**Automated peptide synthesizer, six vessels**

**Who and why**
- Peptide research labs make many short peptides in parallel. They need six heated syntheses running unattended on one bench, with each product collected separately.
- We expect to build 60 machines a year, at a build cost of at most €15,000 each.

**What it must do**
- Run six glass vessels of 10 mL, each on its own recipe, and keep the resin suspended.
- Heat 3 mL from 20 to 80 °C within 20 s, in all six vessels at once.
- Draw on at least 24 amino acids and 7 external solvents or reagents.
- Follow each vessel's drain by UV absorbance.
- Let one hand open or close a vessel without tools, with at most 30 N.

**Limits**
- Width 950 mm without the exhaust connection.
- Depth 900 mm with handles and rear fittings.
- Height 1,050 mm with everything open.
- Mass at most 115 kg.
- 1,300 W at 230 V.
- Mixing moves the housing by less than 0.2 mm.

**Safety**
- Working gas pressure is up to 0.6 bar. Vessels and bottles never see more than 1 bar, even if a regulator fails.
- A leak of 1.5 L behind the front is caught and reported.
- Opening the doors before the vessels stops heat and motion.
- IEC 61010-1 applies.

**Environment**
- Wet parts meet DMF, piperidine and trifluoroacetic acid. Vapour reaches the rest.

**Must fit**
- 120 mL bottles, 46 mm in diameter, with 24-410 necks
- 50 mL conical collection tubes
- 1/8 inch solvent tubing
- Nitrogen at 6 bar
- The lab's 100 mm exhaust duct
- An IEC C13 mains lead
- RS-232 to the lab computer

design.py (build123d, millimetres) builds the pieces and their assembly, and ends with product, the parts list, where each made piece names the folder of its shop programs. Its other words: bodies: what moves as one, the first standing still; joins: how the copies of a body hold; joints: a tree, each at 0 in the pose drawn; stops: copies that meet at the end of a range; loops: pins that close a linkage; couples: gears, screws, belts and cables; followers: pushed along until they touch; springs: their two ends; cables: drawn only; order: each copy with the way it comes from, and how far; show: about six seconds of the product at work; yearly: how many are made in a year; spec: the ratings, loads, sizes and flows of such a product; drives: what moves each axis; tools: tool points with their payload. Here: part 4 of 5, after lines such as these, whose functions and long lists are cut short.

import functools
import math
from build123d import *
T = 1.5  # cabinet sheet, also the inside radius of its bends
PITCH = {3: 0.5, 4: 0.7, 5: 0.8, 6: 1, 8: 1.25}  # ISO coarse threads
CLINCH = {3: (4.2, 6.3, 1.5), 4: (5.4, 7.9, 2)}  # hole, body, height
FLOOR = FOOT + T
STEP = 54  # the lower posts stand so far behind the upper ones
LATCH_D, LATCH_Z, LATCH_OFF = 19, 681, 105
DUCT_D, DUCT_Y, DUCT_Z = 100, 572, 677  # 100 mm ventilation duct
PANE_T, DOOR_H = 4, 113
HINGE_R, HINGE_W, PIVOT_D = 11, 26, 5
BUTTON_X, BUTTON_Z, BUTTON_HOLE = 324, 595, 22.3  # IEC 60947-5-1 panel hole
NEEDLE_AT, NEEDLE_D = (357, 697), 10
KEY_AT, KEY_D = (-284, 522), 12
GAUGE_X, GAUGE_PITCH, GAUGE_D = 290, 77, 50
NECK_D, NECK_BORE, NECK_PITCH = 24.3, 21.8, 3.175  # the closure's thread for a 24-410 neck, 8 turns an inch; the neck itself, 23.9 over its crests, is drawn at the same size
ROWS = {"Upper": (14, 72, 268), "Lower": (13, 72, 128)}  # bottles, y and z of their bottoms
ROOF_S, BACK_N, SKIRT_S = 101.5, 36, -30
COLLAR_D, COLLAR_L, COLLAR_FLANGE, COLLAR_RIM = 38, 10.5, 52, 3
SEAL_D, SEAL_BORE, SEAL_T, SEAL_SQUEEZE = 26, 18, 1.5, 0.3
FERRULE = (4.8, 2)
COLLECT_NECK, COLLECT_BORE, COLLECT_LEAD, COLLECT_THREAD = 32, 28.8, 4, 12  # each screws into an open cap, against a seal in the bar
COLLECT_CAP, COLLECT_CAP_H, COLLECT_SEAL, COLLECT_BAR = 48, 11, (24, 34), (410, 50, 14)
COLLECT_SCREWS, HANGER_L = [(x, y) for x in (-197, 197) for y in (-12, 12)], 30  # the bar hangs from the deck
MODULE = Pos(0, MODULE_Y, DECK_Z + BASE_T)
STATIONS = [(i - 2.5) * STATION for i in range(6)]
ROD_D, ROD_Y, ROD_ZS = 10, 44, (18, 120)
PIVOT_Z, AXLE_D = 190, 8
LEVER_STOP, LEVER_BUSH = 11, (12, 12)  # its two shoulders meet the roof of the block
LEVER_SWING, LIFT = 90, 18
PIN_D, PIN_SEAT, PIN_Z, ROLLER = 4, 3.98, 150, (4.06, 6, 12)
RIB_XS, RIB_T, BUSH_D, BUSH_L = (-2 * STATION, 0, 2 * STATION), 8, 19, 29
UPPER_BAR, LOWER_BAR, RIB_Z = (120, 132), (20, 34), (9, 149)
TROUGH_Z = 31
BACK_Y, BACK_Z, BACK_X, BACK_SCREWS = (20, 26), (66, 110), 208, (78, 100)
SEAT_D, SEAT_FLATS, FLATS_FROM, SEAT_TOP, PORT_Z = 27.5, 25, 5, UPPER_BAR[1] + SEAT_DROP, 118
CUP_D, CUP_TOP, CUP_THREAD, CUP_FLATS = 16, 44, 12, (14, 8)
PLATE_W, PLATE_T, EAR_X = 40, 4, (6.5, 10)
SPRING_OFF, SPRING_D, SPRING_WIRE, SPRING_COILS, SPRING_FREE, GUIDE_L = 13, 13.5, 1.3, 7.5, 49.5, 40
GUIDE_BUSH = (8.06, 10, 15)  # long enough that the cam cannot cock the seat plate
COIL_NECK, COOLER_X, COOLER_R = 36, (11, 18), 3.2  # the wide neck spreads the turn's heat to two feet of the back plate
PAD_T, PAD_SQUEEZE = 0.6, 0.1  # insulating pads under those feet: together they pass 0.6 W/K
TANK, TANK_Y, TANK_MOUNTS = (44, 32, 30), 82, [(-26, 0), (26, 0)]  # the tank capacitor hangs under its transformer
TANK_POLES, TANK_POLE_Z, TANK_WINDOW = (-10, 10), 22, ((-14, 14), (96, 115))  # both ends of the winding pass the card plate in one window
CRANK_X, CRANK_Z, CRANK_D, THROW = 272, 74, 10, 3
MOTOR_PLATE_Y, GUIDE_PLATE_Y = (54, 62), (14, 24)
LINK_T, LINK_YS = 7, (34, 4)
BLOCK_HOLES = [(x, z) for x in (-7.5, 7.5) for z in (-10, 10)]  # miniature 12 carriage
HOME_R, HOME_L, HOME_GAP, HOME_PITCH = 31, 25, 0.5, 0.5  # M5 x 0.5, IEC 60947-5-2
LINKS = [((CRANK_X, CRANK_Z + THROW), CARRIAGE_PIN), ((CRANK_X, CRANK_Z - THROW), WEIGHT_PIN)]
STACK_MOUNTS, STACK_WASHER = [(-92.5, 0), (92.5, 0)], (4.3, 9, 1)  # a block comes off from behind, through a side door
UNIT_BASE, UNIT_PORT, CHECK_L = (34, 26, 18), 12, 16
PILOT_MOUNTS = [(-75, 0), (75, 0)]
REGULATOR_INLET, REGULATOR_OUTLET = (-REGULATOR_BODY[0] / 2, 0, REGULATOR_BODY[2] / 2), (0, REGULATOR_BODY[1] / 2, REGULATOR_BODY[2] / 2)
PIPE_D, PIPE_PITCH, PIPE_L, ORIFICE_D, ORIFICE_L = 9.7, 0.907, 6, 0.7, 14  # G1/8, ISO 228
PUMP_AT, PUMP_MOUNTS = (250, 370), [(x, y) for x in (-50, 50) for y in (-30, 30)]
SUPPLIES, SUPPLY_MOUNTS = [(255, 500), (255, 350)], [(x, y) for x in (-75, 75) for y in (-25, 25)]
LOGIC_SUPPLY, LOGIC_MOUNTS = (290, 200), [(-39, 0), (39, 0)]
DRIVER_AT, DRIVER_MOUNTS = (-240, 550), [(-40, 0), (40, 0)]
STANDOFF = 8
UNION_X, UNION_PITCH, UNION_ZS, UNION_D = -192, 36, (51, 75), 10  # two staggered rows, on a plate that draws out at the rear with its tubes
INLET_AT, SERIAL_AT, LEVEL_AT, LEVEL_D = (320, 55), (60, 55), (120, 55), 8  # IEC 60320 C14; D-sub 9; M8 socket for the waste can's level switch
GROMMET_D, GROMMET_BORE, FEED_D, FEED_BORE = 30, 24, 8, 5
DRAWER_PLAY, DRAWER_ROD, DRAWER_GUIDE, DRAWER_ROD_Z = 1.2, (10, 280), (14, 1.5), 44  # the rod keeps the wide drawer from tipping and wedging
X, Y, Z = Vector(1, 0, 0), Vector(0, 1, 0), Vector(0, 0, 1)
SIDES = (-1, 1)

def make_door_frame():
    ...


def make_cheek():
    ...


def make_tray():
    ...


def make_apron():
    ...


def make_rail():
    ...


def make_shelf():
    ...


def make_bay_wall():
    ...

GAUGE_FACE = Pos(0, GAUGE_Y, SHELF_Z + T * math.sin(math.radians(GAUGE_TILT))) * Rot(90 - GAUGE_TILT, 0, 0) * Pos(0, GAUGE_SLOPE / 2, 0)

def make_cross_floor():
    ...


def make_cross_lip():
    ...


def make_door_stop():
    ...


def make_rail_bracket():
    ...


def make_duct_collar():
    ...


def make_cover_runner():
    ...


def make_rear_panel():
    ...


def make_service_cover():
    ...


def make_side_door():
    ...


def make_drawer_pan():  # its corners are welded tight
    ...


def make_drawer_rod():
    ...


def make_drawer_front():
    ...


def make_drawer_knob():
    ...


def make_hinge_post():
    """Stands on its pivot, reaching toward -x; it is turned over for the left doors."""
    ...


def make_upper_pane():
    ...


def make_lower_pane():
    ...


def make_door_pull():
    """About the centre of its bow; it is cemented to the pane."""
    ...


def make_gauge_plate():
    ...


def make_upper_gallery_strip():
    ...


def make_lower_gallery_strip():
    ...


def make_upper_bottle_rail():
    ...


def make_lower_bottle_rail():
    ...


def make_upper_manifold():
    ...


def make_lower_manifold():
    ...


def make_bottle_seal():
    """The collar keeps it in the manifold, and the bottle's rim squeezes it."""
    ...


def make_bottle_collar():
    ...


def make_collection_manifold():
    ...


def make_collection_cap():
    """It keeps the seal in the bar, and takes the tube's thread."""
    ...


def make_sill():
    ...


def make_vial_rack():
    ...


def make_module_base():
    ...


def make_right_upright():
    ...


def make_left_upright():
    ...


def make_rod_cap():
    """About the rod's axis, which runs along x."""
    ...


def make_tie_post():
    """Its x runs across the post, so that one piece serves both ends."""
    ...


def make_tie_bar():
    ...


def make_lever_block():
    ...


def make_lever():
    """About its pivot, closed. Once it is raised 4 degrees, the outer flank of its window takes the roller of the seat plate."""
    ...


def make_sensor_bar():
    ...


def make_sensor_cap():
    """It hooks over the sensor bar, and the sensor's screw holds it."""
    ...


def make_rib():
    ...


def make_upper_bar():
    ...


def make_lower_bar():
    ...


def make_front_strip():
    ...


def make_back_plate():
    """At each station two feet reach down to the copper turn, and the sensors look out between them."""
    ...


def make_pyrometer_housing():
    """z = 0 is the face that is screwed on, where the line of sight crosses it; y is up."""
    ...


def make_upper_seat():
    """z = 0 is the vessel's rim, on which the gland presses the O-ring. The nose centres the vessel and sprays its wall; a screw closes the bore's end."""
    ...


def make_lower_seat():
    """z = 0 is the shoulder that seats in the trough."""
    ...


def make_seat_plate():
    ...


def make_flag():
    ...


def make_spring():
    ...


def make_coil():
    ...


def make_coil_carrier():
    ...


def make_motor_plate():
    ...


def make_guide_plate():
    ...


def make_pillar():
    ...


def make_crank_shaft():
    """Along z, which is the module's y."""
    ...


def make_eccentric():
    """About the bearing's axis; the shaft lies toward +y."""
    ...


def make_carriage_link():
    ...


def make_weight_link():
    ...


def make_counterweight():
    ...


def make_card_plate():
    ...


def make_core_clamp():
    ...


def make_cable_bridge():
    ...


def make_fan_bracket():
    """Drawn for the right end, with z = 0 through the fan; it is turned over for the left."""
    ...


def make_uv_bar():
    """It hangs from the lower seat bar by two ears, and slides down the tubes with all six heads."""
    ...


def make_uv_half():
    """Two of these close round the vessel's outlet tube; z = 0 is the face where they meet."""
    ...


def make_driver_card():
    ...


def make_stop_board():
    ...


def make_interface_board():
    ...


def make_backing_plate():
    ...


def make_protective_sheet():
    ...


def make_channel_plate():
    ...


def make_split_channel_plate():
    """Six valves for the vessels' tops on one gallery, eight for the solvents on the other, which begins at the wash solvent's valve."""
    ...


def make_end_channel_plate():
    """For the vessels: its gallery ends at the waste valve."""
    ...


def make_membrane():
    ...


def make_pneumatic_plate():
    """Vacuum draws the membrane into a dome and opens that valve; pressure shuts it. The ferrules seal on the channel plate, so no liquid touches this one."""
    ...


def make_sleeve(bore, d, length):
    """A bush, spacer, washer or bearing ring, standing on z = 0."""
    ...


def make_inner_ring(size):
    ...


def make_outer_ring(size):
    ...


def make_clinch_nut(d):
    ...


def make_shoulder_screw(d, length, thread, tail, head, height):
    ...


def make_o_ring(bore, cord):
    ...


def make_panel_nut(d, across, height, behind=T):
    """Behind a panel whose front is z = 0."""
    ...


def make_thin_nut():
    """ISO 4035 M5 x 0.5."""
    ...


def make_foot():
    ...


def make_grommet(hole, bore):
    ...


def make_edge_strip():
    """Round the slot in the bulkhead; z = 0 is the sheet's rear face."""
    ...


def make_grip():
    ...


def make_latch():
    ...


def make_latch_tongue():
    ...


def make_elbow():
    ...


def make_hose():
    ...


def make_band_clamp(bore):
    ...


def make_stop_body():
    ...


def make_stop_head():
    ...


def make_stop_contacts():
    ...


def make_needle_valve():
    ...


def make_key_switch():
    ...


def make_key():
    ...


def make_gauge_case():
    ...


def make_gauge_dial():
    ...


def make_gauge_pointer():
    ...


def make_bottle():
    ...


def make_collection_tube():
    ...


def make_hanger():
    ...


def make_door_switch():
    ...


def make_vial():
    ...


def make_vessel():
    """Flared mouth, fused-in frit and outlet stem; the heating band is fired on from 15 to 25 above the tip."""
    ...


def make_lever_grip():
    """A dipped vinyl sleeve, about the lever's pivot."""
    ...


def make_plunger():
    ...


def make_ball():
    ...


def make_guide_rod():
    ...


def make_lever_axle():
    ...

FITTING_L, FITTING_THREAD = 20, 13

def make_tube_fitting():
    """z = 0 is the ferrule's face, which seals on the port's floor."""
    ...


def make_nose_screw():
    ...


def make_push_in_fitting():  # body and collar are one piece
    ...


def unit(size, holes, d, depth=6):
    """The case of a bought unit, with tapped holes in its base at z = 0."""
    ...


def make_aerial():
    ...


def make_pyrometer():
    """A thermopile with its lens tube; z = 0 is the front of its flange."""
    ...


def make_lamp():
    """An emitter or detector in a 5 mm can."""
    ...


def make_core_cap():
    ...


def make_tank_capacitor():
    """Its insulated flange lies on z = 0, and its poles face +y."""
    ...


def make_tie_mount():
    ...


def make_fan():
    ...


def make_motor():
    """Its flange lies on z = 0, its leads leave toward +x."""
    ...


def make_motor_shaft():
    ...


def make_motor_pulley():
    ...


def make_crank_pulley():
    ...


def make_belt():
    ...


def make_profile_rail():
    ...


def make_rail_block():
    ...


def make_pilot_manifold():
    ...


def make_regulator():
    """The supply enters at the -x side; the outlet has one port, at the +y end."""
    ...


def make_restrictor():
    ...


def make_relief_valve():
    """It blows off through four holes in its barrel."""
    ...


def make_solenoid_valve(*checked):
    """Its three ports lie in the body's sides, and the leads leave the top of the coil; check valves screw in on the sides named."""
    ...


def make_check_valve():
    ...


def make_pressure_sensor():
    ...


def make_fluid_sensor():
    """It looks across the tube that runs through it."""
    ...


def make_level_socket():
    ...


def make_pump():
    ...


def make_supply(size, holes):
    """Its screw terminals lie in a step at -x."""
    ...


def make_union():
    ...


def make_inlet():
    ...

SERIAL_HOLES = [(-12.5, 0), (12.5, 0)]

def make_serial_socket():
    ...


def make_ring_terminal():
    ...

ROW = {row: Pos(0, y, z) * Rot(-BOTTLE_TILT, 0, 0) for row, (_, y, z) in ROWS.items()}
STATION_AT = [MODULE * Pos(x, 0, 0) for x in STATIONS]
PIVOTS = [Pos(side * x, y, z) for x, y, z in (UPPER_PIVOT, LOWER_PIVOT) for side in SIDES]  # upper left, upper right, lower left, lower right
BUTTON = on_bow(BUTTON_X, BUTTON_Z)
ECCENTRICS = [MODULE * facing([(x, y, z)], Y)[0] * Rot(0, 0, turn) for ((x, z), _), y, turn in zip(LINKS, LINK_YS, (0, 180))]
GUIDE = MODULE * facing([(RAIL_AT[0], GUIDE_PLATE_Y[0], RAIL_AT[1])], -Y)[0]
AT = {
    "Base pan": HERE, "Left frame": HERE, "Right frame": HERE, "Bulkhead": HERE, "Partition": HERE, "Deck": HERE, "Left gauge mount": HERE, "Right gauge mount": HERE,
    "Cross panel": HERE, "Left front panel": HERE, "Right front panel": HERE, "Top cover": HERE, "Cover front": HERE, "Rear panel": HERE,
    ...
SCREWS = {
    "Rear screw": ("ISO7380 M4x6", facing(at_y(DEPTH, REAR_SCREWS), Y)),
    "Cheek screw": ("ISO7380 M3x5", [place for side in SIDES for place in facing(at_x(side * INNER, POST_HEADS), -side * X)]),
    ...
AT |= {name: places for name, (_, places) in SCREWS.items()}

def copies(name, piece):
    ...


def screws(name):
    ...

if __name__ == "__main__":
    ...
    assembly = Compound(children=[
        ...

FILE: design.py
        *copies("Rear panel", make_rear_panel()),  # Rear panel
        *copies("Service cover", make_service_cover()),  # Service cover
        *copies("Door frame", make_door_frame()),  # Door frame
        *copies("Cheek", make_cheek()),  # Cheek
        *copies("Bay wall", make_bay_wall()),  # Bay wall
        *copies("Tray", make_tray()),  # Tray
        *copies("Apron", make_apron()),  # Apron
        *copies("Rail", make_rail()),  # Rail
        *copies("Shelf", make_shelf()),  # Shelf
        *copies("Cross floor", make_cross_floor()),  # Cross floor
        *copies("Cross lip", make_cross_lip()),  # Cross lip
        *copies("Door stop", make_door_stop()),  # Door stop
        *copies("Rail bracket", make_rail_bracket()),  # Rail bracket
        *copies("Duct collar", make_duct_collar()),  # Duct collar
        *copies("Elbow", make_elbow()),  # Elbow
        *copies("Elbow clamp", make_band_clamp(DUCT_D + 0.2)),  # Elbow clamp
        *copies("Hose", make_hose()),  # Hose
        *copies("Hose clamp", make_band_clamp(DUCT_D + 2.16)),  # Hose clamp
        *copies("Cover runner", make_cover_runner()),  # Cover runner
        *copies("Foot", make_foot()),  # Foot
        *copies("Grommet", make_grommet(GROMMET_D, GROMMET_BORE)),  # Grommet
        *copies("Feed grommet", make_grommet(FEED_D, FEED_BORE)),  # Feed grommet
        *copies("Frame nut", make_clinch_nut(4)),  # Frame nut
        *copies("Earth nut", make_clinch_nut(4)),  # Earth nut
        *copies("Edge strip", make_edge_strip()),  # Edge strip
        *copies("Cover nut", make_clinch_nut(4)),  # Cover nut
        *copies("Small nut", make_clinch_nut(3)),  # Small nut
        *copies("Bulkhead nut", make_clinch_nut(4)),  # Bulkhead nut
        *copies("Service nut", make_clinch_nut(3)),  # Service nut
        *copies("Switch nut", make_clinch_nut(3)),  # Switch nut
        *copies("Cheek nut", make_clinch_nut(3)),  # Cheek nut
        *copies("Cover stud", make_shoulder_screw(PIVOT_D, 3, 4, 7, 9, 4)),  # Cover stud
        *copies("Side door", make_side_door()),  # Side door
        *copies("Grip", make_grip()),  # Grip
        *copies("Latch", make_latch()),  # Latch
        *copies("Latch nut", make_panel_nut(LATCH_D, 24, 4)),  # Latch nut
        *copies("Latch tongue", make_latch_tongue()),  # Latch tongue
        *copies("Drawer pan", make_drawer_pan()),  # Drawer pan
        *copies("Drawer front", make_drawer_front()),  # Drawer front
        *copies("Drawer knob", make_drawer_knob()),  # Drawer knob
        *copies("Drawer rod", make_drawer_rod()),  # Drawer rod
        *copies("Hinge post", make_hinge_post()),  # Hinge post
        *copies("Upper pane", make_upper_pane()),  # Upper pane
        *copies("Lower pane", make_lower_pane()),  # Lower pane
        *copies("Door magnet", make_sleeve(0, 6, 3)),  # Door magnet
        *copies("Switch magnet", make_sleeve(0, 6, 3)),  # Switch magnet
        *copies("Door switch", make_door_switch()),  # Door switch
        *copies("Door pull", make_door_pull()),  # Door pull
        *copies("Door washer", make_sleeve(5.3, 10, 1)),  # Door washer
        *copies("Door pivot", make_shoulder_screw(PIVOT_D, 3, 4, 7, 9, 4)),  # Door pivot
        *copies("Gauge plate", make_gauge_plate()),  # Gauge plate
        *copies("Gauge", make_gauge_case()),  # Gauge
        *copies("Gauge dial", make_gauge_dial()),  # Gauge dial
        *copies("Gauge pointer", make_gauge_pointer()),  # Gauge pointer
        *copies("Gauge nut", make_panel_nut(GAUGE_D, 54, 5)),  # Gauge nut
        *copies("Gauge glass", make_sleeve(0, GAUGE_D - 2, 1)),  # Gauge glass
        *copies("Stop legend", make_sleeve(BUTTON_HOLE, 60, 1)),  # Stop legend
        *copies("Stop button", make_stop_body()),  # Stop button
        *copies("Stop head", make_stop_head()),  # Stop head
        *copies("Stop nut", make_panel_nut(22, 28, 6, T + 0.07)),  # Stop nut
        *copies("Stop contacts", make_stop_contacts()),  # Stop contacts
        *copies("Needle valve", make_needle_valve()),  # Needle valve
        *copies("Needle valve nut", make_panel_nut(NEEDLE_D, 14, 3)),  # Needle valve nut
        *copies("Key switch", make_key_switch()),  # Key switch
        *copies("Key", make_key()),  # Key
        *copies("Key switch nut", make_panel_nut(KEY_D, 15, 3)),  # Key switch nut
        *copies("Upper bottle rail", make_upper_bottle_rail()),  # Upper bottle rail
        *copies("Lower bottle rail", make_lower_bottle_rail()),  # Lower bottle rail
        *copies("Upper manifold", make_upper_manifold()),  # Upper manifold
        *copies("Lower manifold", make_lower_manifold()),  # Lower manifold
        *copies("Upper gallery strip", make_upper_gallery_strip()),  # Upper gallery strip
        *copies("Lower gallery strip", make_lower_gallery_strip()),  # Lower gallery strip
        *copies("Gallery fitting", make_tube_fitting()),  # Gallery fitting
        *copies("Manifold fitting", make_tube_fitting()),  # Manifold fitting
        *copies("Bottle seal", make_bottle_seal()),  # Bottle seal
        *copies("Bottle collar", make_bottle_collar()),  # Bottle collar
        *copies("Bottle", make_bottle()),  # Bottle
        *copies("Collection manifold", make_collection_manifold()),  # Collection manifold
        *copies("Collection tube", make_collection_tube()),  # Collection tube
        *copies("Collection cap", make_collection_cap()),  # Collection cap
        *copies("Collection seal", make_sleeve(*COLLECT_SEAL, SEAL_T)),  # Collection seal
        *copies("Collection fitting", make_tube_fitting()),  # Collection fitting
        *copies("Hanger", make_hanger()),  # Hanger
        *copies("Sill", make_sill()),  # Sill
        *copies("Vial", make_vial()),  # Vial
        *copies("Vial rack", make_vial_rack()),  # Vial rack
        *copies("Module base", make_module_base()),  # Module base
        *copies("Tie bar", make_tie_bar()),  # Tie bar
        *copies("Sensor bar", make_sensor_bar()),  # Sensor bar
        *copies("Upper seat bar", make_upper_bar()),  # Upper seat bar
        *copies("Lower seat bar", make_lower_bar()),  # Lower seat bar
        *copies("Front strip", make_front_strip()),  # Front strip
        *copies("Back plate", make_back_plate()),  # Back plate
        *copies("Motor plate", make_motor_plate()),  # Motor plate
        *copies("Guide plate", make_guide_plate()),  # Guide plate
        *copies("Counterweight", make_counterweight()),  # Counterweight
        *copies("Card plate", make_card_plate()),  # Card plate
        *copies("Core clamp", make_core_clamp()),  # Core clamp
        *copies("Cable bridge", make_cable_bridge()),  # Cable bridge
        *copies("UV bar", make_uv_bar()),  # UV bar
        *copies("Left upright", make_left_upright()),  # Left upright
        *copies("Right upright", make_right_upright()),  # Right upright
        *copies("Tie post", make_tie_post()),  # Tie post
        *copies("Guide rod", make_guide_rod()),  # Guide rod
        *copies("Lever axle", make_lever_axle()),  # Lever axle
        *copies("Rod cap", make_rod_cap()),  # Rod cap
        *copies("Lever block", make_lever_block()),  # Lever block
        *copies("Lever", make_lever()),  # Lever
        *copies("Lever grip", make_lever_grip()),  # Lever grip
        *copies("Lever bush", make_sleeve(AXLE_D, LEVER_BUSH[0] + 0.04, LEVER_BUSH[1])),  # Lever bush
        *copies("Plunger", make_plunger()),  # Plunger
        *copies("Plunger ball", make_ball()),  # Plunger ball
        *copies("Seat sensor", unit((16, 14, 13), [(0, 0)], 3)),  # Seat sensor
        *copies("Sensor cap", make_sensor_cap()),  # Sensor cap
        *copies("Rib", make_rib()),  # Rib
        *copies("Linear bush", make_sleeve(ROD_D, BUSH_D, BUSH_L)),  # Linear bush
        *copies("Lower seat", make_lower_seat()),  # Lower seat
        *copies("Stem seal", make_o_ring(4, 1.5)),  # Stem seal
        *copies("Outlet fitting", make_tube_fitting()),  # Outlet fitting
        *copies("Vessel", make_vessel()),  # Vessel
        *copies("Upper seat", make_upper_seat()),  # Upper seat
        *copies("Nose screw", make_nose_screw()),  # Nose screw
        *copies("Mouth seal", make_o_ring(20.5, 2)),  # Mouth seal
        *copies("Gas fitting", make_tube_fitting()),  # Gas fitting
        *copies("Seat plate", make_seat_plate()),  # Seat plate
        *copies("Cam pin", make_sleeve(0, PIN_D + 0.01, 2 * EAR_X[1])),  # Cam pin
        *copies("Cam roller", make_sleeve(*ROLLER)),  # Cam roller
        *copies("Flag", make_flag()),  # Flag
        *copies("Clamp spring", make_spring()),  # Clamp spring
        *copies("Guide bush", make_sleeve(GUIDE_BUSH[0], GUIDE_BUSH[1] + 0.05, GUIDE_BUSH[2])),  # Guide bush
        *copies("Spring post", make_shoulder_screw(8, GUIDE_L, 6, 11, 13, 5.5)),  # Spring post
        *copies("Coil carrier", make_coil_carrier()),  # Coil carrier
        *copies("Induction coil", make_coil()),  # Induction coil
        *copies("Thermal cut-off", unit((10, 16, 4), [], 3)),  # Thermal cut-off
        *copies("Thermal pad", unit((COOLER_X[1] - COOLER_X[0], BACK_Y[1] - BACK_Y[0], PAD_T), [], 3)),  # Thermal pad
        *copies("Pyrometer", make_pyrometer()),  # Pyrometer
        *copies("Limit sensor", make_pyrometer()),  # Limit sensor
        *copies("Pyrometer housing", make_pyrometer_housing()),  # Pyrometer housing
        *copies("Transformer", make_sleeve(4.5, 40, 11)),  # Transformer
        *copies("Core cap", make_core_cap()),  # Core cap
        *copies("Tank capacitor", make_tank_capacitor()),  # Tank capacitor
        *copies("Tank lug", make_ring_terminal()),  # Tank lug
        *copies("Driver card", make_driver_card()),  # Driver card
        *copies("Tie mount", make_tie_mount()),  # Tie mount
        *copies("Tie mount nut", make_panel_nut(3, 5.5, -2.4, 0)),  # Tie mount nut
        *copies("Fan bracket", make_fan_bracket()),  # Fan bracket
        *copies("Fan nut", make_clinch_nut(3)),  # Fan nut
        *copies("Fan", make_fan()),  # Fan
        *copies("UV half", make_uv_half()),  # UV half
        *copies("UV detector", make_lamp()),  # UV detector
        *copies("UV emitter", make_lamp()),  # UV emitter
        *copies("Shaker motor", make_motor()),  # Shaker motor
        *copies("Motor shaft", make_motor_shaft()),  # Motor shaft
        *copies("Motor pulley", make_motor_pulley()),  # Motor pulley
        *copies("Belt", make_belt()),  # Belt
        *copies("Crank pulley", make_crank_pulley()),  # Crank pulley
        *copies("Crank shaft", make_crank_shaft()),  # Crank shaft
        *copies("Eccentric", make_eccentric()),  # Eccentric
        *copies("Shim", make_sleeve(CRANK_D, 13, 1)),  # Shim
        *copies("Crank bearing inner", make_inner_ring("6900")),  # Crank bearing inner
        *copies("Crank bearing outer", make_outer_ring("6900")),  # Crank bearing outer
        *copies("Big end inner", make_inner_ring("6804")),  # Big end inner
        *copies("Big end outer", make_outer_ring("6804")),  # Big end outer
        *copies("Carriage link", make_carriage_link()),  # Carriage link
        *copies("Weight link", make_weight_link()),  # Weight link
        *copies("Small end inner", make_inner_ring("625")),  # Small end inner
        *copies("Small end outer", make_outer_ring("625")),  # Small end outer
        *copies("Damper", make_sleeve(15.4, 22.4, 5)),  # Damper
        *copies("Long spacer", make_sleeve(5.2, 8, 9)),  # Long spacer
        *copies("Short spacer", make_sleeve(5.2, 8, 4)),  # Short spacer
        *copies("Pillar", make_pillar()),  # Pillar
        *copies("Profile rail", make_profile_rail()),  # Profile rail
        *copies("Rail block", make_rail_block()),  # Rail block
        *copies("Home sensor", make_sleeve(0, 5, HOME_L)),  # Home sensor
        *copies("Home sensor nut", make_thin_nut()),  # Home sensor nut
        *copies("Backing plate", make_backing_plate()),  # Backing plate
        *copies("Protective sheet", make_protective_sheet()),  # Protective sheet
        *copies("Channel plate", make_channel_plate()),  # Channel plate
        *copies("Split channel plate", make_split_channel_plate()),  # Split channel plate
        *copies("End channel plate", make_end_channel_plate()),  # End channel plate
        *copies("Port fitting", make_tube_fitting()),  # Port fitting
        *copies("Pilot fitting", make_push_in_fitting()),  # Pilot fitting
        *copies("Vent valve", make_solenoid_valve(1)),  # Vent valve
        *copies("Wash valve", make_solenoid_valve()),  # Wash valve
        *copies("Loop valve", make_solenoid_valve()),  # Loop valve
        *copies("Bottle valve", make_solenoid_valve(*SIDES)),  # Bottle valve
        *copies("Check valve", make_check_valve()),  # Check valve
        *copies("Vent check valve", make_check_valve()),  # Vent check valve
        *copies("Restrictor", make_restrictor()),  # Restrictor
        *copies("Relief valve", make_relief_valve()),  # Relief valve
        *copies("Pressure sensor", make_pressure_sensor()),  # Pressure sensor
        *copies("Fluid sensor", make_fluid_sensor()),  # Fluid sensor
        *copies("Leak sensor", unit((30, 20, 10), [], 3)),  # Leak sensor
        *copies("Aerial", make_aerial()),  # Aerial
        *copies("Stack washer", make_sleeve(*STACK_WASHER)),  # Stack washer
        *copies("Membrane", make_membrane()),  # Membrane
        *copies("Pneumatic plate", make_pneumatic_plate()),  # Pneumatic plate
        *copies("Pilot manifold", make_pilot_manifold()),  # Pilot manifold
        *copies("Regulator", make_regulator()),  # Regulator
        *copies("Vacuum pump", make_pump()),  # Vacuum pump
        *copies("Heater supply", make_supply((225, 124, 41), SUPPLY_MOUNTS)),  # Heater supply
        *copies("Logic supply", make_supply((129, 97, 30), LOGIC_MOUNTS)),  # Logic supply
        *copies("Stepper driver", unit((96, 56, 33), DRIVER_MOUNTS, 4)),  # Stepper driver
        *copies("Stop board", make_stop_board()),  # Stop board
        *copies("Interface board", make_interface_board()),  # Interface board
        *copies("Standoff", make_sleeve(3, CLINCH[3][0], STANDOFF)),  # Standoff
        *copies("Union", make_union()),  # Union
        *copies("Union nut", make_panel_nut(UNION_D, 14, 3)),  # Union nut
        *copies("Nitrogen union", make_union()),  # Nitrogen union
        *copies("Nitrogen union nut", make_panel_nut(UNION_D, 14, 3)),  # Nitrogen union nut
        *copies("Mains inlet", make_inlet()),  # Mains inlet
        *copies("Serial socket", make_serial_socket()),  # Serial socket
        *copies("Level socket", make_level_socket()),  # Level socket
        *copies("Level socket nut", make_panel_nut(LEVEL_D, 11, 3)),  # Level socket nut
        *copies("Earth terminal", make_ring_terminal()),  # Earth terminal
        *copies("Earth washer", make_sleeve(4.1, 7.6, 0.9)),  # Earth washer
        *screws("Rear screw"),  # Rear screw
        *screws("Cheek screw"),  # Cheek screw
        *screws("Side door screw"),  # Side door screw
        *screws("Knob screw"),  # Knob screw
        *screws("Pane screw"),  # Pane screw
        *screws("Gauge plate screw"),  # Gauge plate screw
        *screws("Manifold screw"),  # Manifold screw
        *screws("Bottle rail screw"),  # Bottle rail screw
        *screws("Collection screw"),  # Collection screw
        *screws("Collection cap screw"),  # Collection cap screw
        *screws("Service cover screw"),  # Service cover screw
        *screws("Door switch screw"),  # Door switch screw
        *screws("Drawer rod screw, thread lock"),  # Drawer rod screw, thread lock
        *screws("Sill screw"),  # Sill screw
        *screws("Module screw, thread lock"),  # Module screw, thread lock
        *screws("Upright screw, thread lock"),  # Upright screw, thread lock
        *screws("Tie post screw"),  # Tie post screw
        *screws("Tie bar screw"),  # Tie bar screw
        *screws("Lever block screw"),  # Lever block screw
        *screws("Axle set screw"),  # Axle set screw
        *screws("Rod set screw, thread lock"),  # Rod set screw, thread lock
        *screws("Rod cap screw, thread lock"),  # Rod cap screw, thread lock
        *screws("Sensor bar screw"),  # Sensor bar screw
        *screws("Seat sensor screw"),  # Seat sensor screw
        *screws("Upper bar screw, thread lock"),  # Upper bar screw, thread lock
        *screws("Lower bar screw, thread lock"),  # Lower bar screw, thread lock
        *screws("Strip screw, thread lock"),  # Strip screw, thread lock
        *screws("Back plate screw, thread lock"),  # Back plate screw, thread lock
        *screws("Pyrometer screw, thread lock"),  # Pyrometer screw, thread lock
        *screws("Side pyrometer screw"),  # Side pyrometer screw
        *screws("Carrier screw, thread lock"),  # Carrier screw, thread lock
        *screws("Seat screw"),  # Seat screw
        *screws("Flag screw, thread lock"),  # Flag screw, thread lock
        *screws("Motor plate screw, thread lock"),  # Motor plate screw, thread lock
        *screws("Motor screw, thread lock"),  # Motor screw, thread lock
        *screws("Pillar screw, thread lock"),  # Pillar screw, thread lock
        *screws("Eccentric set screw, thread lock"),  # Eccentric set screw, thread lock
        *screws("Motor pulley set screw, thread lock"),  # Motor pulley set screw, thread lock
        *screws("Crank pulley set screw, thread lock"),  # Crank pulley set screw, thread lock
        *screws("Carriage pin screw, thread lock"),  # Carriage pin screw, thread lock
        *screws("Weight pin screw, thread lock"),  # Weight pin screw, thread lock
        *screws("Profile rail screw, thread lock"),  # Profile rail screw, thread lock
        *screws("Counterweight screw, thread lock"),  # Counterweight screw, thread lock
        *screws("Tank screw"),  # Tank screw
        *screws("Tank lug screw, thread lock"),  # Tank lug screw, thread lock
        *screws("Card plate screw"),  # Card plate screw
        *screws("Core screw"),  # Core screw
        *screws("Bridge screw"),  # Bridge screw
        *screws("Tie mount screw"),  # Tie mount screw
        *screws("Card screw"),  # Card screw
        *screws("Fan bracket screw"),  # Fan bracket screw
        *screws("Fan screw"),  # Fan screw
        *screws("UV bar screw, thread lock"),  # UV bar screw, thread lock
        *screws("UV head screw, thread lock"),  # UV head screw, thread lock
        *screws("Stack screw"),  # Stack screw
        *screws("Valve block screw"),  # Valve block screw
        *screws("Bulkhead screw"),  # Bulkhead screw
        *screws("Regulator screw"),  # Regulator screw
        *screws("Union plate screw"),  # Union plate screw
        *screws("Pilot screw"),  # Pilot screw
        *screws("Pump screw, thread lock"),  # Pump screw, thread lock
        *screws("Supply screw"),  # Supply screw
        *screws("Board screw"),  # Board screw
        *screws("Inlet screw"),  # Inlet screw
        *screws("Earth screw"),  # Earth screw
    ])


# ================================================================ the product
def every(*names):
    return [f"{name}-{k + 1}" for name in names for k in range(len(AT[name]))]


def some(name, *numbers):
    return [f"{name}-{k}" for k in numbers]


def where(place, *point):
    return list((place * Pos(point)).position) if point else list(place.position)


def heading(place, way=Z):
    return [round(v, 6) for v in (place * Pos(way)).position - place.position]


def female(d, holes, depth, z=0, pitch=None):
    return [{"male": False, "d": d, "pitch": pitch or PITCH[d], "from": [x, y, z], "to": [x, y, z + depth]} for x, y in holes]


def male(d, start, end, pitch=None):
    return [{"male": True, "d": d, "pitch": pitch or PITCH[d], "from": [0, 0, start], "to": [0, 0, end]}]


def side_port(d, pitch, mouth, way, depth):
    return [{"male": False, "d": d, "pitch": pitch, "from": list(mouth), "to": list(Vector(mouth) + way * depth)}]


def check_ports(*sides):
    return [thread for side in sides for thread in side_port(6, 1, (side * UNIT_BASE[0] / 2, 0, UNIT_PORT), -side * X, 7)]


def bought(name, material, finish, grams, threads=None, **more):
    return {"bought": name, "material": material, "finish": finish, "grams": grams, **({"threads": threads} if threads else {}), **more}


AXIS = [(0, 0)]
GREY, BRIGHT, ANODISED = "#4b4e50 paint", "polished stainless steel", "aluminium"
MADE = [
    ("steel DC01", GREY, ["Base pan", "Left frame", "Right frame", "Door frame", "Cheek", "Bulkhead", "Partition", "Deck", "Tray", "Apron", "Rail", "Shelf", "Bay wall", "Left gauge mount",
                          "Right gauge mount", "Cross panel", "Cross floor", "Cross lip", "Left front panel", "Right front panel", "Door stop", "Rail bracket", "Duct collar", "Top cover",
                          "Cover front", "Cover runner", "Rear panel", "Side door", "Drawer pan", "Drawer front", "Wet duct", "Service cover", "Drip channel"]),
    ("mild steel S235", GREY, ["Drawer guide"]),
    ("stainless steel 304", BRIGHT, ["Gauge plate", "Upper bottle rail", "Lower bottle rail", "Lever", "Flag", "Cable bridge", "Clamp spring", "Fan bracket", "Sensor cap", "Union plate", "Leak tray",
                                           "Door pull"]),
    ("stainless steel 303", BRIGHT, ["Drawer knob", "Drawer rod", "Crank shaft", "Eccentric", "Counterweight"]),
    ("aluminium 6061-T6", ANODISED, ["Module base", "Left upright", "Right upright", "Tie post", "Tie bar", "Lever block", "Sensor bar", "Rib", "Upper seat bar", "Lower seat bar", "Back plate",
                                     "Seat plate", "Motor plate", "Guide plate", "Pillar", "Carriage link", "Weight link", "Card plate", "Core clamp", "Rod cap", "Backing plate",
                                     "Pneumatic plate"]),
    ("aluminium 5052-H32", ANODISED, ["UV bar"]),
    ("aluminium 6061-T6", "#23252b paint", ["Hinge post", "Pyrometer housing"]),
    ("acrylic", "clear", ["Upper pane", "Lower pane"]),
    ("HDPE", "white plastic", ["Upper manifold", "Lower manifold", "Upper gallery strip", "Lower gallery strip", "Collection manifold", "Collection cap", "Sill", "Vial rack"]),
    ("PP", "black plastic", ["Bottle collar", "Front strip"]),
    ("phenolic laminate", "black plastic", ["UV half"]),
    ("PTFE", "white plastic", ["Upper seat", "Lower seat", "Membrane", "Protective sheet"]),
    ("PPS-GF40", "#6b5a45 plastic", ["Channel plate", "Split channel plate", "End channel plate"]),
    ("phenolic laminate", "#e9e4d4 plastic", ["Coil carrier"]),
    ("rubber EPDM", "black rubber", ["Bottle seal"]),
    ("copper", "copper", ["Induction coil"]),
    ("FR4", "green plastic", ["Driver card", "Stop board", "Interface board"]),
]
PIECES = {name: {"folder": name.lower().replace(" ", "_"), "material": material, "finish": finish} for material, finish, names in MADE for name in names}
PIECES["Lower seat"]["threads"] = male(CUP_THREAD, -2, LOWER_BAR[0] - TROUGH_Z, 1)
PIECES["Lower seat bar"]["threads"] = female(CUP_THREAD, [(x, 0) for x in STATIONS], TROUGH_Z - LOWER_BAR[0], LOWER_BAR[0], 1)
PIECES["Bottle collar"]["threads"] = female(NECK_D, AXIS, COLLAR_L + COLLAR_RIM, -COLLAR_L, NECK_PITCH)
PIECES["Collection cap"]["threads"] = female(COLLECT_NECK, AXIS, COLLECT_CAP_H, -COLLECT_CAP_H, COLLECT_LEAD)
PIECES["Motor plate"]["threads"] = [{"male": False, "d": 5, "pitch": HOME_PITCH, "from": [CRANK_X + HOME_R, MOTOR_PLATE_Y[0], CRANK_Z], "to": [CRANK_X + HOME_R, MOTOR_PLATE_Y[1], CRANK_Z]}]
PIECES |= {name: {"bought": standard, "finish": "stainless steel"} for name, (standard, _) in SCREWS.items()}
MOTOR = "hybrid stepper motor NEMA 23, 41 long, 2.8 A, 0.55 N m, with a side terminal box"
STOP = "emergency stop button 22 mm, 36 mm head, twist release, 2 NC"
GAUGE = "panel pressure gauge 50 with bright bezel"
GUIDE_SET = "profile rail and carriage miniature 12, standard, 92 long, 2.84 kN"
BIG_END = "deep groove ball bearing 6804-2RS C3, 20 x 32 x 7"  # both of its rings are pressed
PLUNGER = "spring-loaded detent screw M4 with a 2.5 mm ball, 4 to 9 N"
SHOULDER = bought("shoulder screw 5 x 3, M4", "stainless steel 303", "stainless steel", 3, male(4, 0, -7))
FITTING = bought("flangeless tube fitting M6 for 1/8 inch tube", "PEEK", "#d9cfb8 plastic", 0.6, male(6, FERRULE[1], FITTING_THREAD))
SOLENOID = "PTFE isolation solenoid valve 3/2 with mounting flange, 24 V 1.5 W, 2 bar"
KEY_SWITCH = "key switch 12 mm, off, run and spring-return start, 24 V 1 A"
PIECES |= {
    "Foot": {"bought": "FOOT 30x8", "finish": "black rubber"}, "Union plate nut": {"bought": "CLINCH M4"},
    "Frame nut": {"bought": "CLINCH M4"}, "Cover nut": {"bought": "CLINCH M4"}, "Small nut": {"bought": "CLINCH M3"},
    "Earth nut": {"bought": "CLINCH M4"}, "Standoff": {"bought": "STANDOFF M3x8"},
    "Fan nut": bought("hardened stainless self-clinching nut M3 for stainless sheet, 4.2 hole", "stainless steel 420", "stainless steel", 0.3, female(3, AXIS, 2.4, -0.9)),
    "Bulkhead nut": {"bought": "CLINCH M4"}, "Service nut": {"bought": "CLINCH M3"}, "Switch nut": {"bought": "CLINCH M3"}, "Cheek nut": {"bought": "CLINCH M3"},
    "Door magnet": {"bought": "MAGNET 6x3"}, "Switch magnet": {"bought": "MAGNET 6x3"}, "Door washer": {"bought": "NYLON M5"},
    "Cam pin": bought("hardened stainless dowel pin 4 m6 x 20, ISO 8734", "stainless steel 420", "ground steel", 2),
    "Cam roller": bought("dry-running plain bush 4 x 6 x 12, PEEK compound", "PEEK", "black plastic", 0.3),
    "Stem seal": bought("O-ring 4 x 1.5, perfluoroelastomer FFKM 75", "rubber FFKM", "black rubber", 0.06),
    "Mouth seal": bought("O-ring 20.5 x 2, perfluoroelastomer FFKM 70", "rubber FFKM", "black rubber", 0.44),
    "Collection seal": bought("flat gasket 24 x 34 x 1.5, perfluoroelastomer FFKM 60", "rubber FFKM", "black rubber", 1.4),
    "Nose screw": bought("slotted cheese head screw M3 x 5, PTFE", "PTFE", "white plastic", 0.2, male(3, 0, -5)),
    **{f"{name} {ring}": {"bought": f"BEARING {size}"} for name, size in (("Crank bearing", 6900), ("Small end", 625)) for ring in ("inner", "outer")},
    "Big end inner": bought(BIG_END, "bearing steel 100Cr6", "ground steel", 6), "Big end outer": bought(BIG_END, "bearing steel 100Cr6", "ground steel", 12),
    "Cover stud": SHOULDER, "Door pivot": SHOULDER, **{f"{name} fitting": FITTING for name in ("Outlet", "Gas", "Port", "Manifold", "Gallery", "Collection")},
    "Pilot fitting": bought("push-in pneumatic fitting M5, 4 mm tube, straight, 10 bar", "brass", "nickel", 7.7, male(5, 0, -4)),
    **{name: bought(SOLENOID, "PTFE", "white plastic", 75, check_ports(*sides)) for name, sides in (("Vent valve", [1]), ("Wash valve", []), ("Loop valve", []), ("Bottle valve", SIDES))},
    "Check valve": bought("inert check valve M6 for 1/8 inch tube, opens at 0.05 bar", "PEEK", "#d9cfb8 plastic", 2, male(6, 0, -6)),
    "Vent check valve": bought("inert outlet check valve M6 for 1/8 inch tube, opens at 0.05 bar", "PEEK", "#d9cfb8 plastic", 2, male(6, 0, -6)),
    "Restrictor": bought("orifice fitting G1/8 for nitrogen, 0.7 mm, 10 bar", "brass C360", "nickel", 20, male(PIPE_D, 0, -PIPE_L, PIPE_PITCH)),
    "Relief valve": bought("screw-in relief valve G1/8 for nitrogen, set to 0.8 bar, 60 L/min at 0.9 bar", "stainless steel 316", "stainless steel", 25, male(PIPE_D, 0, -PIPE_L, PIPE_PITCH)),

    "Pressure sensor": bought("pressure transducer 0 to 2.5 bar, 24 V, output 0 to 10 V", "stainless steel 316", "stainless steel", 130),
    "Fluid sensor": bought("optical liquid sensor for 1/8 inch tube, 24 V", "PBT-GF30", "black plastic", 12),
    "Aerial": bought("stub aerial 868 MHz with adhesive base and coaxial lead", "ABS", "black plastic", 15),
    "Leak sensor": bought("optical leak sensor 24 V with adhesive base", "PBT-GF30", "black plastic", 8),
    "Door switch": bought("reed proximity switch 23 x 10 x 6, 24 V 0.5 A, closed by a magnet", "PBT-GF30", "black plastic", 3),
    "Level socket": bought("sensor panel socket M8, 3 poles", "brass C360", "nickel", 7, male(LEVEL_D, 0, -12, 1)),
    "Level socket nut": bought("panel nut M8 x 1", "brass C360", "nickel", 1.5, female(LEVEL_D, AXIS, -3, -T, 1)),
    "Stack washer": bought("conical spring washer M4, DIN 6796, 4.3 x 9 x 1, pressed flat", "stainless spring steel 301", "stainless steel", 0.4),
    "Hanger": bought("hexagon spacer M4 x 30, male and female", "stainless steel 303", "stainless steel", 10, male(4, 0, -8) + female(4, AXIS, -10, HANGER_L)),
    "Edge strip": bought("rubber edge strip for 1.5 mm sheet, 810 long", "rubber", "black rubber", 6),
    "Guide bush": bought("plain bush 8 x 10 x 15, steel-backed PTFE", "mild steel", "steel", 3),
    "Spring post": bought("shoulder screw 8 x 40, M6, ISO 7379", "stainless steel 303", "stainless steel", 23, male(6, 0, -11)),
    "Grommet": bought("rubber grommet for a 30 mm hole, 30 x 24, 1.5 mm panel", "rubber", "black rubber", 4, flexible=True),
    "Feed grommet": bought("rubber grommet for an 8 mm hole, 8 x 5, 1.5 mm panel", "rubber", "black rubber", 0.3, flexible=True),
    "Elbow": bought("adjustable duct elbow 100, galvanised", "galvanised steel DX51D", "zinc steel", 240),
    "Elbow clamp": bought("worm-drive band clamp 90 to 110", "stainless steel 304", BRIGHT, 30),
    "Hose clamp": bought("worm-drive band clamp 90 to 110", "stainless steel 304", BRIGHT, 30),
    "Hose": bought("flexible exhaust hose 100, wire wound", "PVC", "white plastic", 70),
    "Grip": bought("snap-in recessed pull 110 x 30", "PA6", "black plastic", 14),
    "Latch": bought("quarter-turn latch 19, slotted", "zinc", "black paint", 35, male(LATCH_D, 0, -16, 1) + female(5, AXIS, 8, -16)),
    "Latch nut": bought("panel nut M19 x 1", "brass C360", "zinc steel", 6, female(LATCH_D, AXIS, -4, -T, 1)),
    "Latch tongue": bought("cranked latch tongue 40 with its screw", "mild steel S235", "zinc steel", 15, male(5, -16, -10)),
    "Gauge": bought(GAUGE, "stainless steel 304", "chrome", 75, male(GAUGE_D, 0, -20, 1.5)),
    "Gauge dial": bought(GAUGE, "aluminium 5052-H32", "white paint", 5), "Gauge pointer": bought(GAUGE, "aluminium 5052-H32", "black paint", 0.2),
    "Gauge glass": bought(GAUGE, "glass", "clear", 4), "Gauge nut": bought("ring nut M50 x 1.5", "PA6", "black plastic", 3, female(GAUGE_D, AXIS, -5, -T, 1.5)),
    "Stop legend": bought("legend disc 60, yellow", "PVC", "#f2d21c plastic", 3),
    "Stop button": bought(STOP, "PA6", "#d8281e plastic", 14, male(22, -0.5, -13, 1.5)), "Stop head": bought(STOP, "PA6", "#e8302a plastic", 12),
    "Stop nut": bought("fixing ring M22 x 1.5", "PA6", "grey plastic", 4, female(22, AXIS, -6, -T, 1.5)), "Stop contacts": bought(STOP, "PA6", "grey plastic", 28),
    "Needle valve": bought("panel needle valve for nitrogen, M10 x 1", "brass C360", "chrome", 55, male(NEEDLE_D, 0, -18, 1)),
    "Needle valve nut": bought("panel nut M10 x 1", "brass C360", "chrome", 2, female(NEEDLE_D, AXIS, -3, -T, 1)),
    "Key switch": bought(KEY_SWITCH, "zinc", "chrome", 16, male(KEY_D, 0, -14, 1)), "Key": bought(KEY_SWITCH, "PA6", "black plastic", 4),
    "Key switch nut": bought("panel nut M12 x 1", "brass C360", "chrome", 2, female(KEY_D, AXIS, -3, -T, 1)),
    "Bottle": bought("round bottle 120 mL, neck 24-410", "PP", "#e4e6e2 plastic", 14, male(NECK_D, 90, ROOF_S + COLLAR_RIM, NECK_PITCH)),
    "Collection tube": bought("conical tube 50 mL", "PP", "#dfe3e2 plastic", 11, male(COLLECT_NECK, 0, COLLECT_THREAD, COLLECT_LEAD)),
    "Vial": bought("single-shot vial 14 x 58", "PP", "#e4e6dc plastic", 2.5),
    "Vessel": bought("reaction vessel 10 mL, borosilicate, with frit and fired heating band", "glass", "clear", 13),
    "Guide rod": bought("precision shaft 10 h6 x 445, hardened and ground", "hardened shaft steel", "ground steel", 270),
    "Lever axle": bought("precision shaft 8 f7 x 445, ground", "stainless steel 303", "ground steel", 175),
    "Linear bush": bought("linear ball bush 10 x 19 x 29, standard, 372 N", "bearing steel", "ground steel", 30),
    "Lever bush": bought("sintered bronze bush 8 x 12 x 12", "sintered bronze", "bronze", 5),
    "Lever grip": bought("flat vinyl grip 4 x 12 x 96", "TPE", "#c9ccca plastic", 6),
    "Plunger": bought(PLUNGER, "mild steel", "blackened steel", 0.67, male(4, 0, 9)), "Plunger ball": bought(PLUNGER, "hardened steel", "hardened steel", 0.064),
    "Seat sensor": bought("reflective proximity sensor 24 V, 0.5 mm spot", "PBT-GF30", "black plastic", 5, female(3, AXIS, 6)),
    "Home sensor": bought("inductive home switch M5 x 0.5, 24 V, 1 mm on all metals", "stainless steel 303", "stainless steel", 4, male(5, 0, HOME_L, HOME_PITCH)),
    "Home sensor nut": {"bought": "ISO4035 M5x0.5", "finish": "stainless steel"},
    "Thermal cut-off": bought("thermal cut-off 110 C with type K thermocouple", "PBT-GF30", "#d9cfb8 plastic", 2),
    "Thermal pad": bought("insulating thermal gap pad 7 x 6 x 0.6, 6 W/m K", "silicone", "grey rubber", 0.08),
    "Limit sensor": bought("infrared limit thermostat in a TO-39 can with lens tube, 5 degrees, 3.3 V, output high over 140 C", "stainless steel 304", "stainless steel", 3),
    "Pyrometer": bought("infrared pyrometer sensor in a TO-39 can with lens tube, 5 degrees, 3.3 V, 0 to 200 C", "stainless steel 304", "stainless steel", 3),
    "Transformer": bought("ferrite pot core 40 with centre-tapped primary, 3 + 3 turns of 6 mm2 litz, 45 A", "ferrite", "#3a3a3c paint", 60),
    "Tank capacitor": bought("polypropylene resonant capacitor 220 nF, 500 V rms, 60 A at 200 kHz, 1 milliohm, M4 poles", "PBT-GF30 V0", "#2f4f8f plastic", 70,
                             [thread for x in TANK_POLES for thread in side_port(4, PITCH[4], (x, TANK[1] / 2, TANK_POLE_Z), -Y, 8)]),
    "Tank lug": bought("ring terminal M4 for 6 mm2 wire, 50 A", "copper", "tin", 1),
    "Core cap": bought("ferrite core cap 40 with post", "ferrite", "#3a3a3c paint", 72),
    "Tie mount": bought("screw-on cable tie mount 19 x 10", "PA6", "white plastic", 1), "Tie mount nut": {"bought": "ISO4032 M3", "finish": "stainless steel"},
    "Fan": bought("axial fan 40 x 40 x 15, 24 V 1.5 W, 13 m3/h", "PBT-GF30", "black plastic", 22),
    "UV emitter": bought("UV LED 301 nm in a 5 mm can, 6 V 20 mA", "glass", "clear", 0.4), "UV detector": bought("UV photodiode in a 5 mm can", "glass", "clear", 0.4),
    "Shaker motor": bought(MOTOR, "laminated steel", "black paint", 445), "Motor shaft": bought(MOTOR, "stainless steel 303", "ground steel", 8),
    "Motor pulley": bought("timing pulley T5, 24 teeth, 10 mm belt, bore 6.35", "aluminium 6061-T6", "aluminium", 48,
                           [{"male": False, "d": 4, "pitch": 0.7, "from": [-3.2, 0, -10.5], "to": [-11, 0, -10.5]}]),
    "Crank pulley": bought("timing pulley T5, 60 teeth, 10 mm belt, bore 10", "aluminium 6061-T6", "aluminium", 205,
                           [{"male": False, "d": 4, "pitch": 0.7, "from": [-5, 0, 10.5], "to": [-17.5, 0, 10.5]}]),
    "Belt": bought("timing belt T5, 10 wide, endless, 410 long, 82 teeth", "rubber", "black rubber", 9.8, flexible=True),
    "Shim": bought("shim ring 10 x 13 x 1", "spring steel", "steel", 0.4),  # chosen from 0.8 to 1.2 to leave the crank 0.1 of end float
    "Damper": bought("rubber damping ring 16 x 22 x 5", "rubber NBR", "black rubber", 1),
    "Long spacer": bought("spacer sleeve 5.2 x 8 x 9", "stainless steel 303", "stainless steel", 2), "Short spacer": bought("spacer sleeve 5.2 x 8 x 4", "stainless steel 303", "stainless steel", 1),
    "Profile rail": bought(GUIDE_SET, "bearing steel", "ground steel", 60), "Rail block": bought(GUIDE_SET, "bearing steel", "ground steel", 34, female(3, BLOCK_HOLES, -3.5, 13)),
    "Pilot manifold": bought("manifold of 14 pilot solenoid valves 3/2, 24 V 0.6 W each", "aluminium 6061-T6", "#8d9196 paint", 780, female(4, PILOT_MOUNTS, 8)),
    "Regulator": bought("nitrogen pressure regulator 0 to 3 bar, G1/8", "zinc", "black paint", 230,
                        side_port(PIPE_D, PIPE_PITCH, REGULATOR_INLET, X, PIPE_L + 2) + side_port(PIPE_D, PIPE_PITCH, REGULATOR_OUTLET, -Y, PIPE_L + 2)),
    "Vacuum pump": bought("diaphragm vacuum pump 24 V 15 W on rubber mounts", "aluminium A380", "#8d9196 paint", 1100, female(4, PUMP_MOUNTS, 8)),
    "Heater supply": bought("enclosed power supply 60 V 600 W, 10 A, 225 x 124 x 41, with fan", "aluminium", "aluminium", 980, female(4, SUPPLY_MOUNTS, 5)),
    "Logic supply": bought("enclosed power supply 24 V 108 W, 4.5 A, 129 x 97 x 30", "aluminium", "aluminium", 340, female(4, LOGIC_MOUNTS, 5)),
    "Stepper driver": bought("stepper driver 24 V 3 A, step and direction", "aluminium", "black paint", 200, female(4, DRIVER_MOUNTS, 6)),
    "Union": bought("bulkhead union M10 x 1 for 1/8 inch tube", "PTFE", "white plastic", 5, male(UNION_D, 0, -14, 1)),
    "Union nut": bought("panel nut M10 x 1", "PA6", "white plastic", 1, female(UNION_D, AXIS, -3, -T, 1)),
    "Nitrogen union": bought("bulkhead union M10 x 1 for 1/8 inch tube, stainless steel, 10 bar", "stainless steel 316", "stainless steel", 23, male(UNION_D, 0, -14, 1)),
    "Nitrogen union nut": bought("panel nut M10 x 1, stainless steel", "stainless steel 316", "stainless steel", 2, female(UNION_D, AXIS, -3, -T, 1)),
    "Mains inlet": bought("mains entry module C14 with rocker switch and 10 A fuse", "PA6", "black plastic", 30),
    "Serial socket": bought("D-sub 9 socket for RS-232", "zinc", "zinc steel", 8, female(3, SERIAL_HOLES, 8)),
    "Earth washer": bought("spring lock washer M4, DIN 127 B, 4.1 x 7.6 x 0.9", "spring steel", "zinc steel", 0.2),
    "Earth terminal": bought("ring terminal M4 for the earth wire", "copper", "tin", 1),
}

SIX = range(1, 7)
DOORS = ["upper left door", "upper right door", "lower left door", "lower right door"]
PANE_COPIES = every("Upper pane", "Lower pane")


def magnets(door):
    return [f"Door magnet-{door}", *every("Switch magnet")[door - 1:door]]


BODIES = {
    "frame": ["Base pan-1"],
    "rotor": every("Motor shaft", "Motor pulley", "Motor pulley set screw, thread lock"),
    "crank": every("Crank shaft", "Eccentric", "Eccentric set screw, thread lock", "Shim", "Crank bearing inner", "Big end inner", "Crank pulley", "Crank pulley set screw, thread lock"),
    "carriage link": ["Carriage link-1", "Big end outer-1", "Damper-1", "Small end outer-1"],
    "weight link": ["Weight link-1", "Big end outer-2", "Damper-2", "Small end outer-2"],
    "counterweight": every("Counterweight", "Rail block", "Counterweight screw, thread lock", "Short spacer", "Weight pin screw, thread lock") + ["Small end inner-2"],
    "carriage": every("Rib", "Linear bush", "Upper seat bar", "Lower seat bar", "Back plate", "Upper bar screw, thread lock", "Lower bar screw, thread lock", "Back plate screw, thread lock",
                      "Lower seat", "Stem seal", "Outlet fitting", "Vessel", "Spring post", "Clamp spring", "Coil carrier", "Induction coil", "Thermal cut-off", "Thermal pad", "Carrier screw, thread lock",
                      "Pyrometer screw, thread lock", "Long spacer", "Carriage pin screw, thread lock", "UV bar", "UV half", "UV detector", "UV emitter",
                      "UV bar screw, thread lock", "UV head screw, thread lock", "Front strip", "Strip screw, thread lock")
    + [copy for name in ("Pyrometer", "Limit sensor", "Pyrometer housing") for copy in every(name)[:5]] + ["Small end inner-1"],
    **{f"lever {k}": [f"{name}-{k}" for name in ("Lever", "Lever grip", "Lever bush")] for k in SIX},
    **{f"seat {k}": [f"{name}-{k}" for name in ("Seat plate", "Upper seat", "Nose screw", "Mouth seal", "Gas fitting", "Cam pin", "Cam roller", "Flag", "Flag screw, thread lock", "Seat screw")]
       + some("Guide bush", 2 * k - 1, 2 * k) for k in SIX},
    **{f"ball {k}": [f"Plunger ball-{k}"] for k in SIX},
    **{door: [f"Hinge post-{k}", PANE_COPIES[k - 1], f"Door pull-{k}", *magnets(k), *some("Pane screw", 2 * k - 1, 2 * k), *some("Door pivot", 2 * k - 1, 2 * k)] for k, door in enumerate(DOORS, 1)},
    "drawer": every("Drawer pan", "Drawer front", "Drawer knob", "Knob screw", "Drawer rod", "Drawer rod screw, thread lock"),
}


def joined(how, pieces, bases):
    """Joins each piece to its base; the pieces are shared evenly among the bases."""
    return [[piece, bases[k * len(bases) // len(pieces)], how] for k, piece in enumerate(pieces)]


FRAMES, CHEEKS, MOUNTS, FRONTS = every("Left frame", "Right frame"), every("Cheek"), every("Left gauge mount", "Right gauge mount"), every("Left front panel", "Right front panel")
# stitch welds by MIG, ground flush where they show; the partition's foot, the wet duct and the drip channel have tight seams
WELDS = [(CHEEKS + FRAMES + ["Bulkhead-1", "Partition-1"], ["Base pan-1"]), (CHEEKS, ["Bulkhead-1"]), (CHEEKS, ["Tray-1"]), (CHEEKS, ["Shelf-1"]), (CHEEKS, FRAMES), (CHEEKS, ["Cross floor-1"]),
         (["Apron-1"], ["Tray-1"]), (["Rail-1"] + every("Bay wall") + MOUNTS + ["Door stop-2"], ["Shelf-1"]), (MOUNTS, CHEEKS), (every("Rail bracket"), CHEEKS * 2),
         (CHEEKS + FRONTS + every("Door frame") + ["Partition-1", "Bulkhead-1"], ["Deck-1"]), (every("Door frame"), FRAMES), (FRONTS, FRAMES), (FRONTS, ["Cross lip-1"]),
         (["Cross floor-1", "Cross lip-1"], ["Cross panel-1"]), (["Door stop-1"], ["Cross lip-1"]), (["Duct collar-1"], FRAMES[:1]),
         (["Cover front-1"] + every("Cover runner"), ["Top cover-1"]), (["Drawer front-1"], ["Drawer pan-1"]),
         (["Wet duct-1"] * 2, ["Base pan-1", "Partition-1"]), (["Drawer guide-1"] * 2, ["Bulkhead-1", "Partition-1"]),
         (["Drip channel-1"], ["Bulkhead-1"])]
NUT_SEATS = [FRAMES[k // 4] for k in range(8)] + [FRAMES[k // 2] for k in range(4)] + some("Door frame", 1, 1, 2, 2)
JOINS = [join for pieces, bases in WELDS for join in joined("weld", pieces, bases)] + [
    *joined("press", every("Frame nut"), NUT_SEATS), *joined("press", every("Cover nut"), ["Top cover-1"]), *joined("press", every("Small nut"), ["Base pan-1", *MOUNTS]),
    *joined("press", every("Earth nut"), ["Base pan-1", "Base pan-1", "Rear panel-1"]), *joined("press", every("Fan nut"), every("Fan bracket")),
    *joined("press", every("Cheek nut"), CHEEKS), *joined("press", every("Standoff"), ["Partition-1"]), *joined("glue", every("Foot"), ["Base pan-1"]), *joined("snap", every("Grip"), every("Side door")),
    *joined("press", every("Bulkhead nut"), ["Bulkhead-1"]), *joined("press", every("Service nut"), ["Cross floor-1"]), *joined("press", every("Switch nut"), ["Cross lip-1"]),
    *joined("glue", every("Door magnet"), PANE_COPIES), *joined("glue", every("Switch magnet"), every("Upper pane")), *joined("glue", every("Door pull"), PANE_COPIES),
    *joined("rests", every("Vial", "Vial rack"), ["Tray-1"]), ["Sill-1", "Shelf-1", "rests"], ["Aerial-1", "Deck-1", "glue"],
    ["Leak sensor-1", "Leak tray-1", "glue"], ["Leak tray-1", "Base pan-1", "rests"], *joined("press", every("Union plate nut"), ["Base pan-1"]),
    *[[f"{row} gallery strip-1", f"{row} manifold-1", "weld"] for row in ROWS],  # by hot gas, tight along both edges
    *joined("glue", every("Limit sensor"), every("Pyrometer housing")), *joined("glue", every("Thermal pad"), every("Induction coil")),
    *joined("glue", every("Pyrometer"), every("Pyrometer housing")), *joined("press", every("Mouth seal"), every("Upper seat")),
    # elbow and hose are pushed on, and their band clamps then squeeze them
    ["Elbow-1", "Duct collar-1", "press"], ["Elbow clamp-1", "Elbow-1", "clamp"], ["Hose-1", "Elbow-1", "press"], ["Hose clamp-1", "Hose-1", "clamp"],
    *joined("press", every("Gauge dial"), every("Gauge")), *joined("press", every("Gauge glass"), every("Gauge")), *joined("press", every("Gauge pointer"), every("Gauge dial")),
    # a vessel's stem only sticks in its O-ring, and lifts out once the lever is up
    *joined("press", every("Stem seal"), every("Lower seat")), *joined("press", every("Vessel"), every("Stem seal")),
    *joined("clamp", every("Rod cap"), ["Guide rod-2"]), *joined("press", every("Guide bush"), every("Seat plate")),
    *joined("glue", every("Linear bush"), every("Rib")), *joined("press", every("Lever bush"), every("Lever")), *joined("press", every("Lever grip"), every("Lever")),
    *joined("press", every("Cam pin"), every("Seat plate")), *joined("glue", every("Induction coil"), every("Coil carrier")), *joined("glue", every("Thermal cut-off"), every("Induction coil")),
    *joined("glue", every("UV detector", "UV emitter"), every("UV half")),
    *joined("press", every("Crank bearing outer"), ["Motor plate-1", "Guide plate-1"]), *joined("glue", every("Crank bearing inner"), ["Crank shaft-1"]),
    *joined("press", every("Big end inner"), every("Eccentric")), *joined("press", every("Big end outer"), ["Carriage link-1", "Weight link-1"]),
    *joined("press", every("Damper"), ["Carriage link-1", "Weight link-1"]), *joined("press", every("Small end outer"), every("Damper")),
]


def stroke(eccentric, pin):
    """The two dead centres of a slider, from where it is parked."""
    ends = [CRANK_X - pin[0] + math.copysign(math.sqrt((math.dist(eccentric, pin) + side * THROW) ** 2 - (pin[1] - CRANK_Z) ** 2), pin[0] - CRANK_X) for side in SIDES]
    return [math.floor(10 * min(ends)) / 10, math.ceil(10 * max(ends)) / 10]


JOINTS = [
    {"name": "shake", "type": "hinge", "on": "frame", "moves": "crank", "at": where(MODULE, CRANK_X, MOTOR_PLATE_Y[0], CRANK_Z), "axis": [0, 1, 0]},
    {"name": "motor", "type": "hinge", "on": "frame", "moves": "rotor", "at": where(AT["Shaker motor"][0]), "axis": [0, 1, 0]},
    {"name": "carriage link", "type": "hinge", "on": "crank", "moves": "carriage link", "at": where(ECCENTRICS[0], 0, 0, LINK_T / 2), "axis": [0, 1, 0]},
    {"name": "weight link", "type": "hinge", "on": "crank", "moves": "weight link", "at": where(ECCENTRICS[1], 0, 0, LINK_T / 2), "axis": [0, 1, 0]},
    {"name": "carriage", "type": "slide", "on": "frame", "moves": "carriage", "at": where(AT["Guide rod"][1]), "axis": [1, 0, 0], "range": stroke(*LINKS[0])},
    {"name": "counterweight", "type": "slide", "on": "frame", "moves": "counterweight", "at": where(GUIDE, 0, 0, 6), "axis": [1, 0, 0], "range": stroke(*LINKS[1])},
    *[{"name": f"lever {k}", "type": "hinge", "on": "frame", "moves": f"lever {k}", "at": where(at, 0, 0, PIVOT_Z), "axis": [-1, 0, 0], "range": [0, LEVER_SWING],
       "holds_by": [f"Plunger ball-{k}", f"Lever-{k}"]} for k, at in zip(SIX, STATION_AT)],
    *[{"name": f"seat {k}", "type": "slide", "on": "carriage", "moves": f"seat {k}", "at": where(at, 0, 0, SEAT_TOP), "axis": [0, 0, 1], "range": [0, LIFT + 0.2]} for k, at in zip(SIX, STATION_AT)],
    *[{"name": f"detent {k}", "type": "slide", "on": "frame", "moves": f"ball {k}", "at": where(at), "axis": [0, 0, 1], "range": [0, 0.8]} for k, at in zip(SIX, AT["Plunger ball"])],
    # a door is swung by hand, and its magnet keeps it shut
    *[{"name": door, "type": "hinge", "on": "frame", "moves": door, "at": where(at, 0, 0, DOOR_H / 2), "axis": [0, 0, side], "range": [0, 90], "holds_by": "hand"}
      for door, at, side in zip(DOORS, PIVOTS, SIDES * 2)],
    {"name": "drawer", "type": "slide", "on": "frame", "moves": "drawer", "at": [0, STEP + 70, FLOOR], "axis": [0, -1, 0], "range": [0, DRAWER_ROD[1] - 20], "comes_out": True},
]


# ---------------------------------------------------------------- order of assembly
def put(names, way, travel=100):
    return {"put": [names] if isinstance(names, str) else names, "from": [round(v, 6) for v in way], "travel": travel}


def led(names, *moves):
    """Put in along several straight moves, listed from the place outward."""
    return {"put": [names] if isinstance(names, str) else names, "path": [[round(v, 4) for v in move] for move in moves]}


def axial(names, travel=60, sign=1):
    """Each copy comes along its own z axis; those that come the same way share a step."""
    ways = {}
    for copy in every(names) if isinstance(names, str) else names:
        name, _, k = copy.rpartition("-")
        ways.setdefault(tuple(sign * v for v in heading(AT[name][int(k) - 1])), []).append(copy)
    return [put(group, way, travel) for way, group in ways.items()]


def first(names):
    return {"put": [names] if isinstance(names, str) else names}


def group(name, *steps):
    return {"group": name, "steps": list(steps)}


def from_sides(names, travel=60):
    return [put(name, side * X, travel) for name, side in zip(names, SIDES)]


ALONG_BOTTLE = Vector(heading(ROW["Upper"]))
GAUGE_OUT = Vector(heading(GAUGE_FACE))
BUTTON_OUT = Vector(heading(BUTTON))
ROW_COPIES = {"Upper": slice(0, 14), "Lower": slice(14, 27)}


def with_nuts(sheet, *steps):
    """A sheet piece with its clinch nuts, which are pressed in before it is welded or fitted."""
    nuts = [nut for nut, seat, how in JOINS if seat == sheet and how == "press" and " nut-" in nut]
    return group(sheet, first(sheet), *axial(nuts, 10), *steps)


def grouped(names):
    return [f"@{name}" for name in names]


CHASSIS = [
    *[with_nuts(sheet) for sheet in ["Base pan-1", "Bulkhead-1", "Cross floor-1", "Cross lip-1", *CHEEKS, *FRAMES, *MOUNTS, *every("Door frame")]],
    group("partition", first("Partition-1"), put(every("Standoff"), -Y, 20)),
    first("@Base pan-1"), put(grouped(CHEEKS), Z), put("@Bulkhead-1", Y), put("Drip channel-1", Y), put("Wet duct-1", Z), put("@partition", Z), put("Drawer guide-1", Z, 620),
    put("Tray-1", -Y, 200), put("Apron-1", -Y), put(every("Rail bracket"), -Y, 150),
    put("Shelf-1", -Y, 200), put("Rail-1", -Y), put("Door stop-2", Z, 200), put(every("Bay wall"), Z, 200), put(grouped(MOUNTS), Z, 200), put("@Cross floor-1", -Y), put("Deck-1", Z),
    *from_sides(grouped(every("Door frame"))), *from_sides(grouped(FRAMES)), put("Duct collar-1", -X), put("Cross panel-1", -Y), put("@Cross lip-1", Z, 200), put(FRONTS, Z, 200),
    put("Door stop-1", Z, 150), put(every("Foot"), -Z, 20), *axial("Grommet", 200), *axial("Feed grommet", 20), put("Edge strip-1", Y, 20), *axial("Cover stud", 20),
]


def valve_block(k):
    channels = ["Channel plate-1", "Channel plate-2", "Split channel plate-1", "End channel plate-1"][k - 1]
    return group(f"valve block {k}", first(f"Backing plate-{k}"), *[put(name, Y) for name in (f"Protective sheet-{k}", channels, f"Membrane-{k}", f"Pneumatic plate-{k}")],
                 *[put(names[count * (k - 1):count * k], Y) for names, count in ((every("Stack washer"), 8), (every("Stack screw"), 8), (every("Port fitting"), 16), (every("Pilot fitting"), 14))])


EARTH_SET = ("Earth terminal", "Earth washer", "Earth screw")
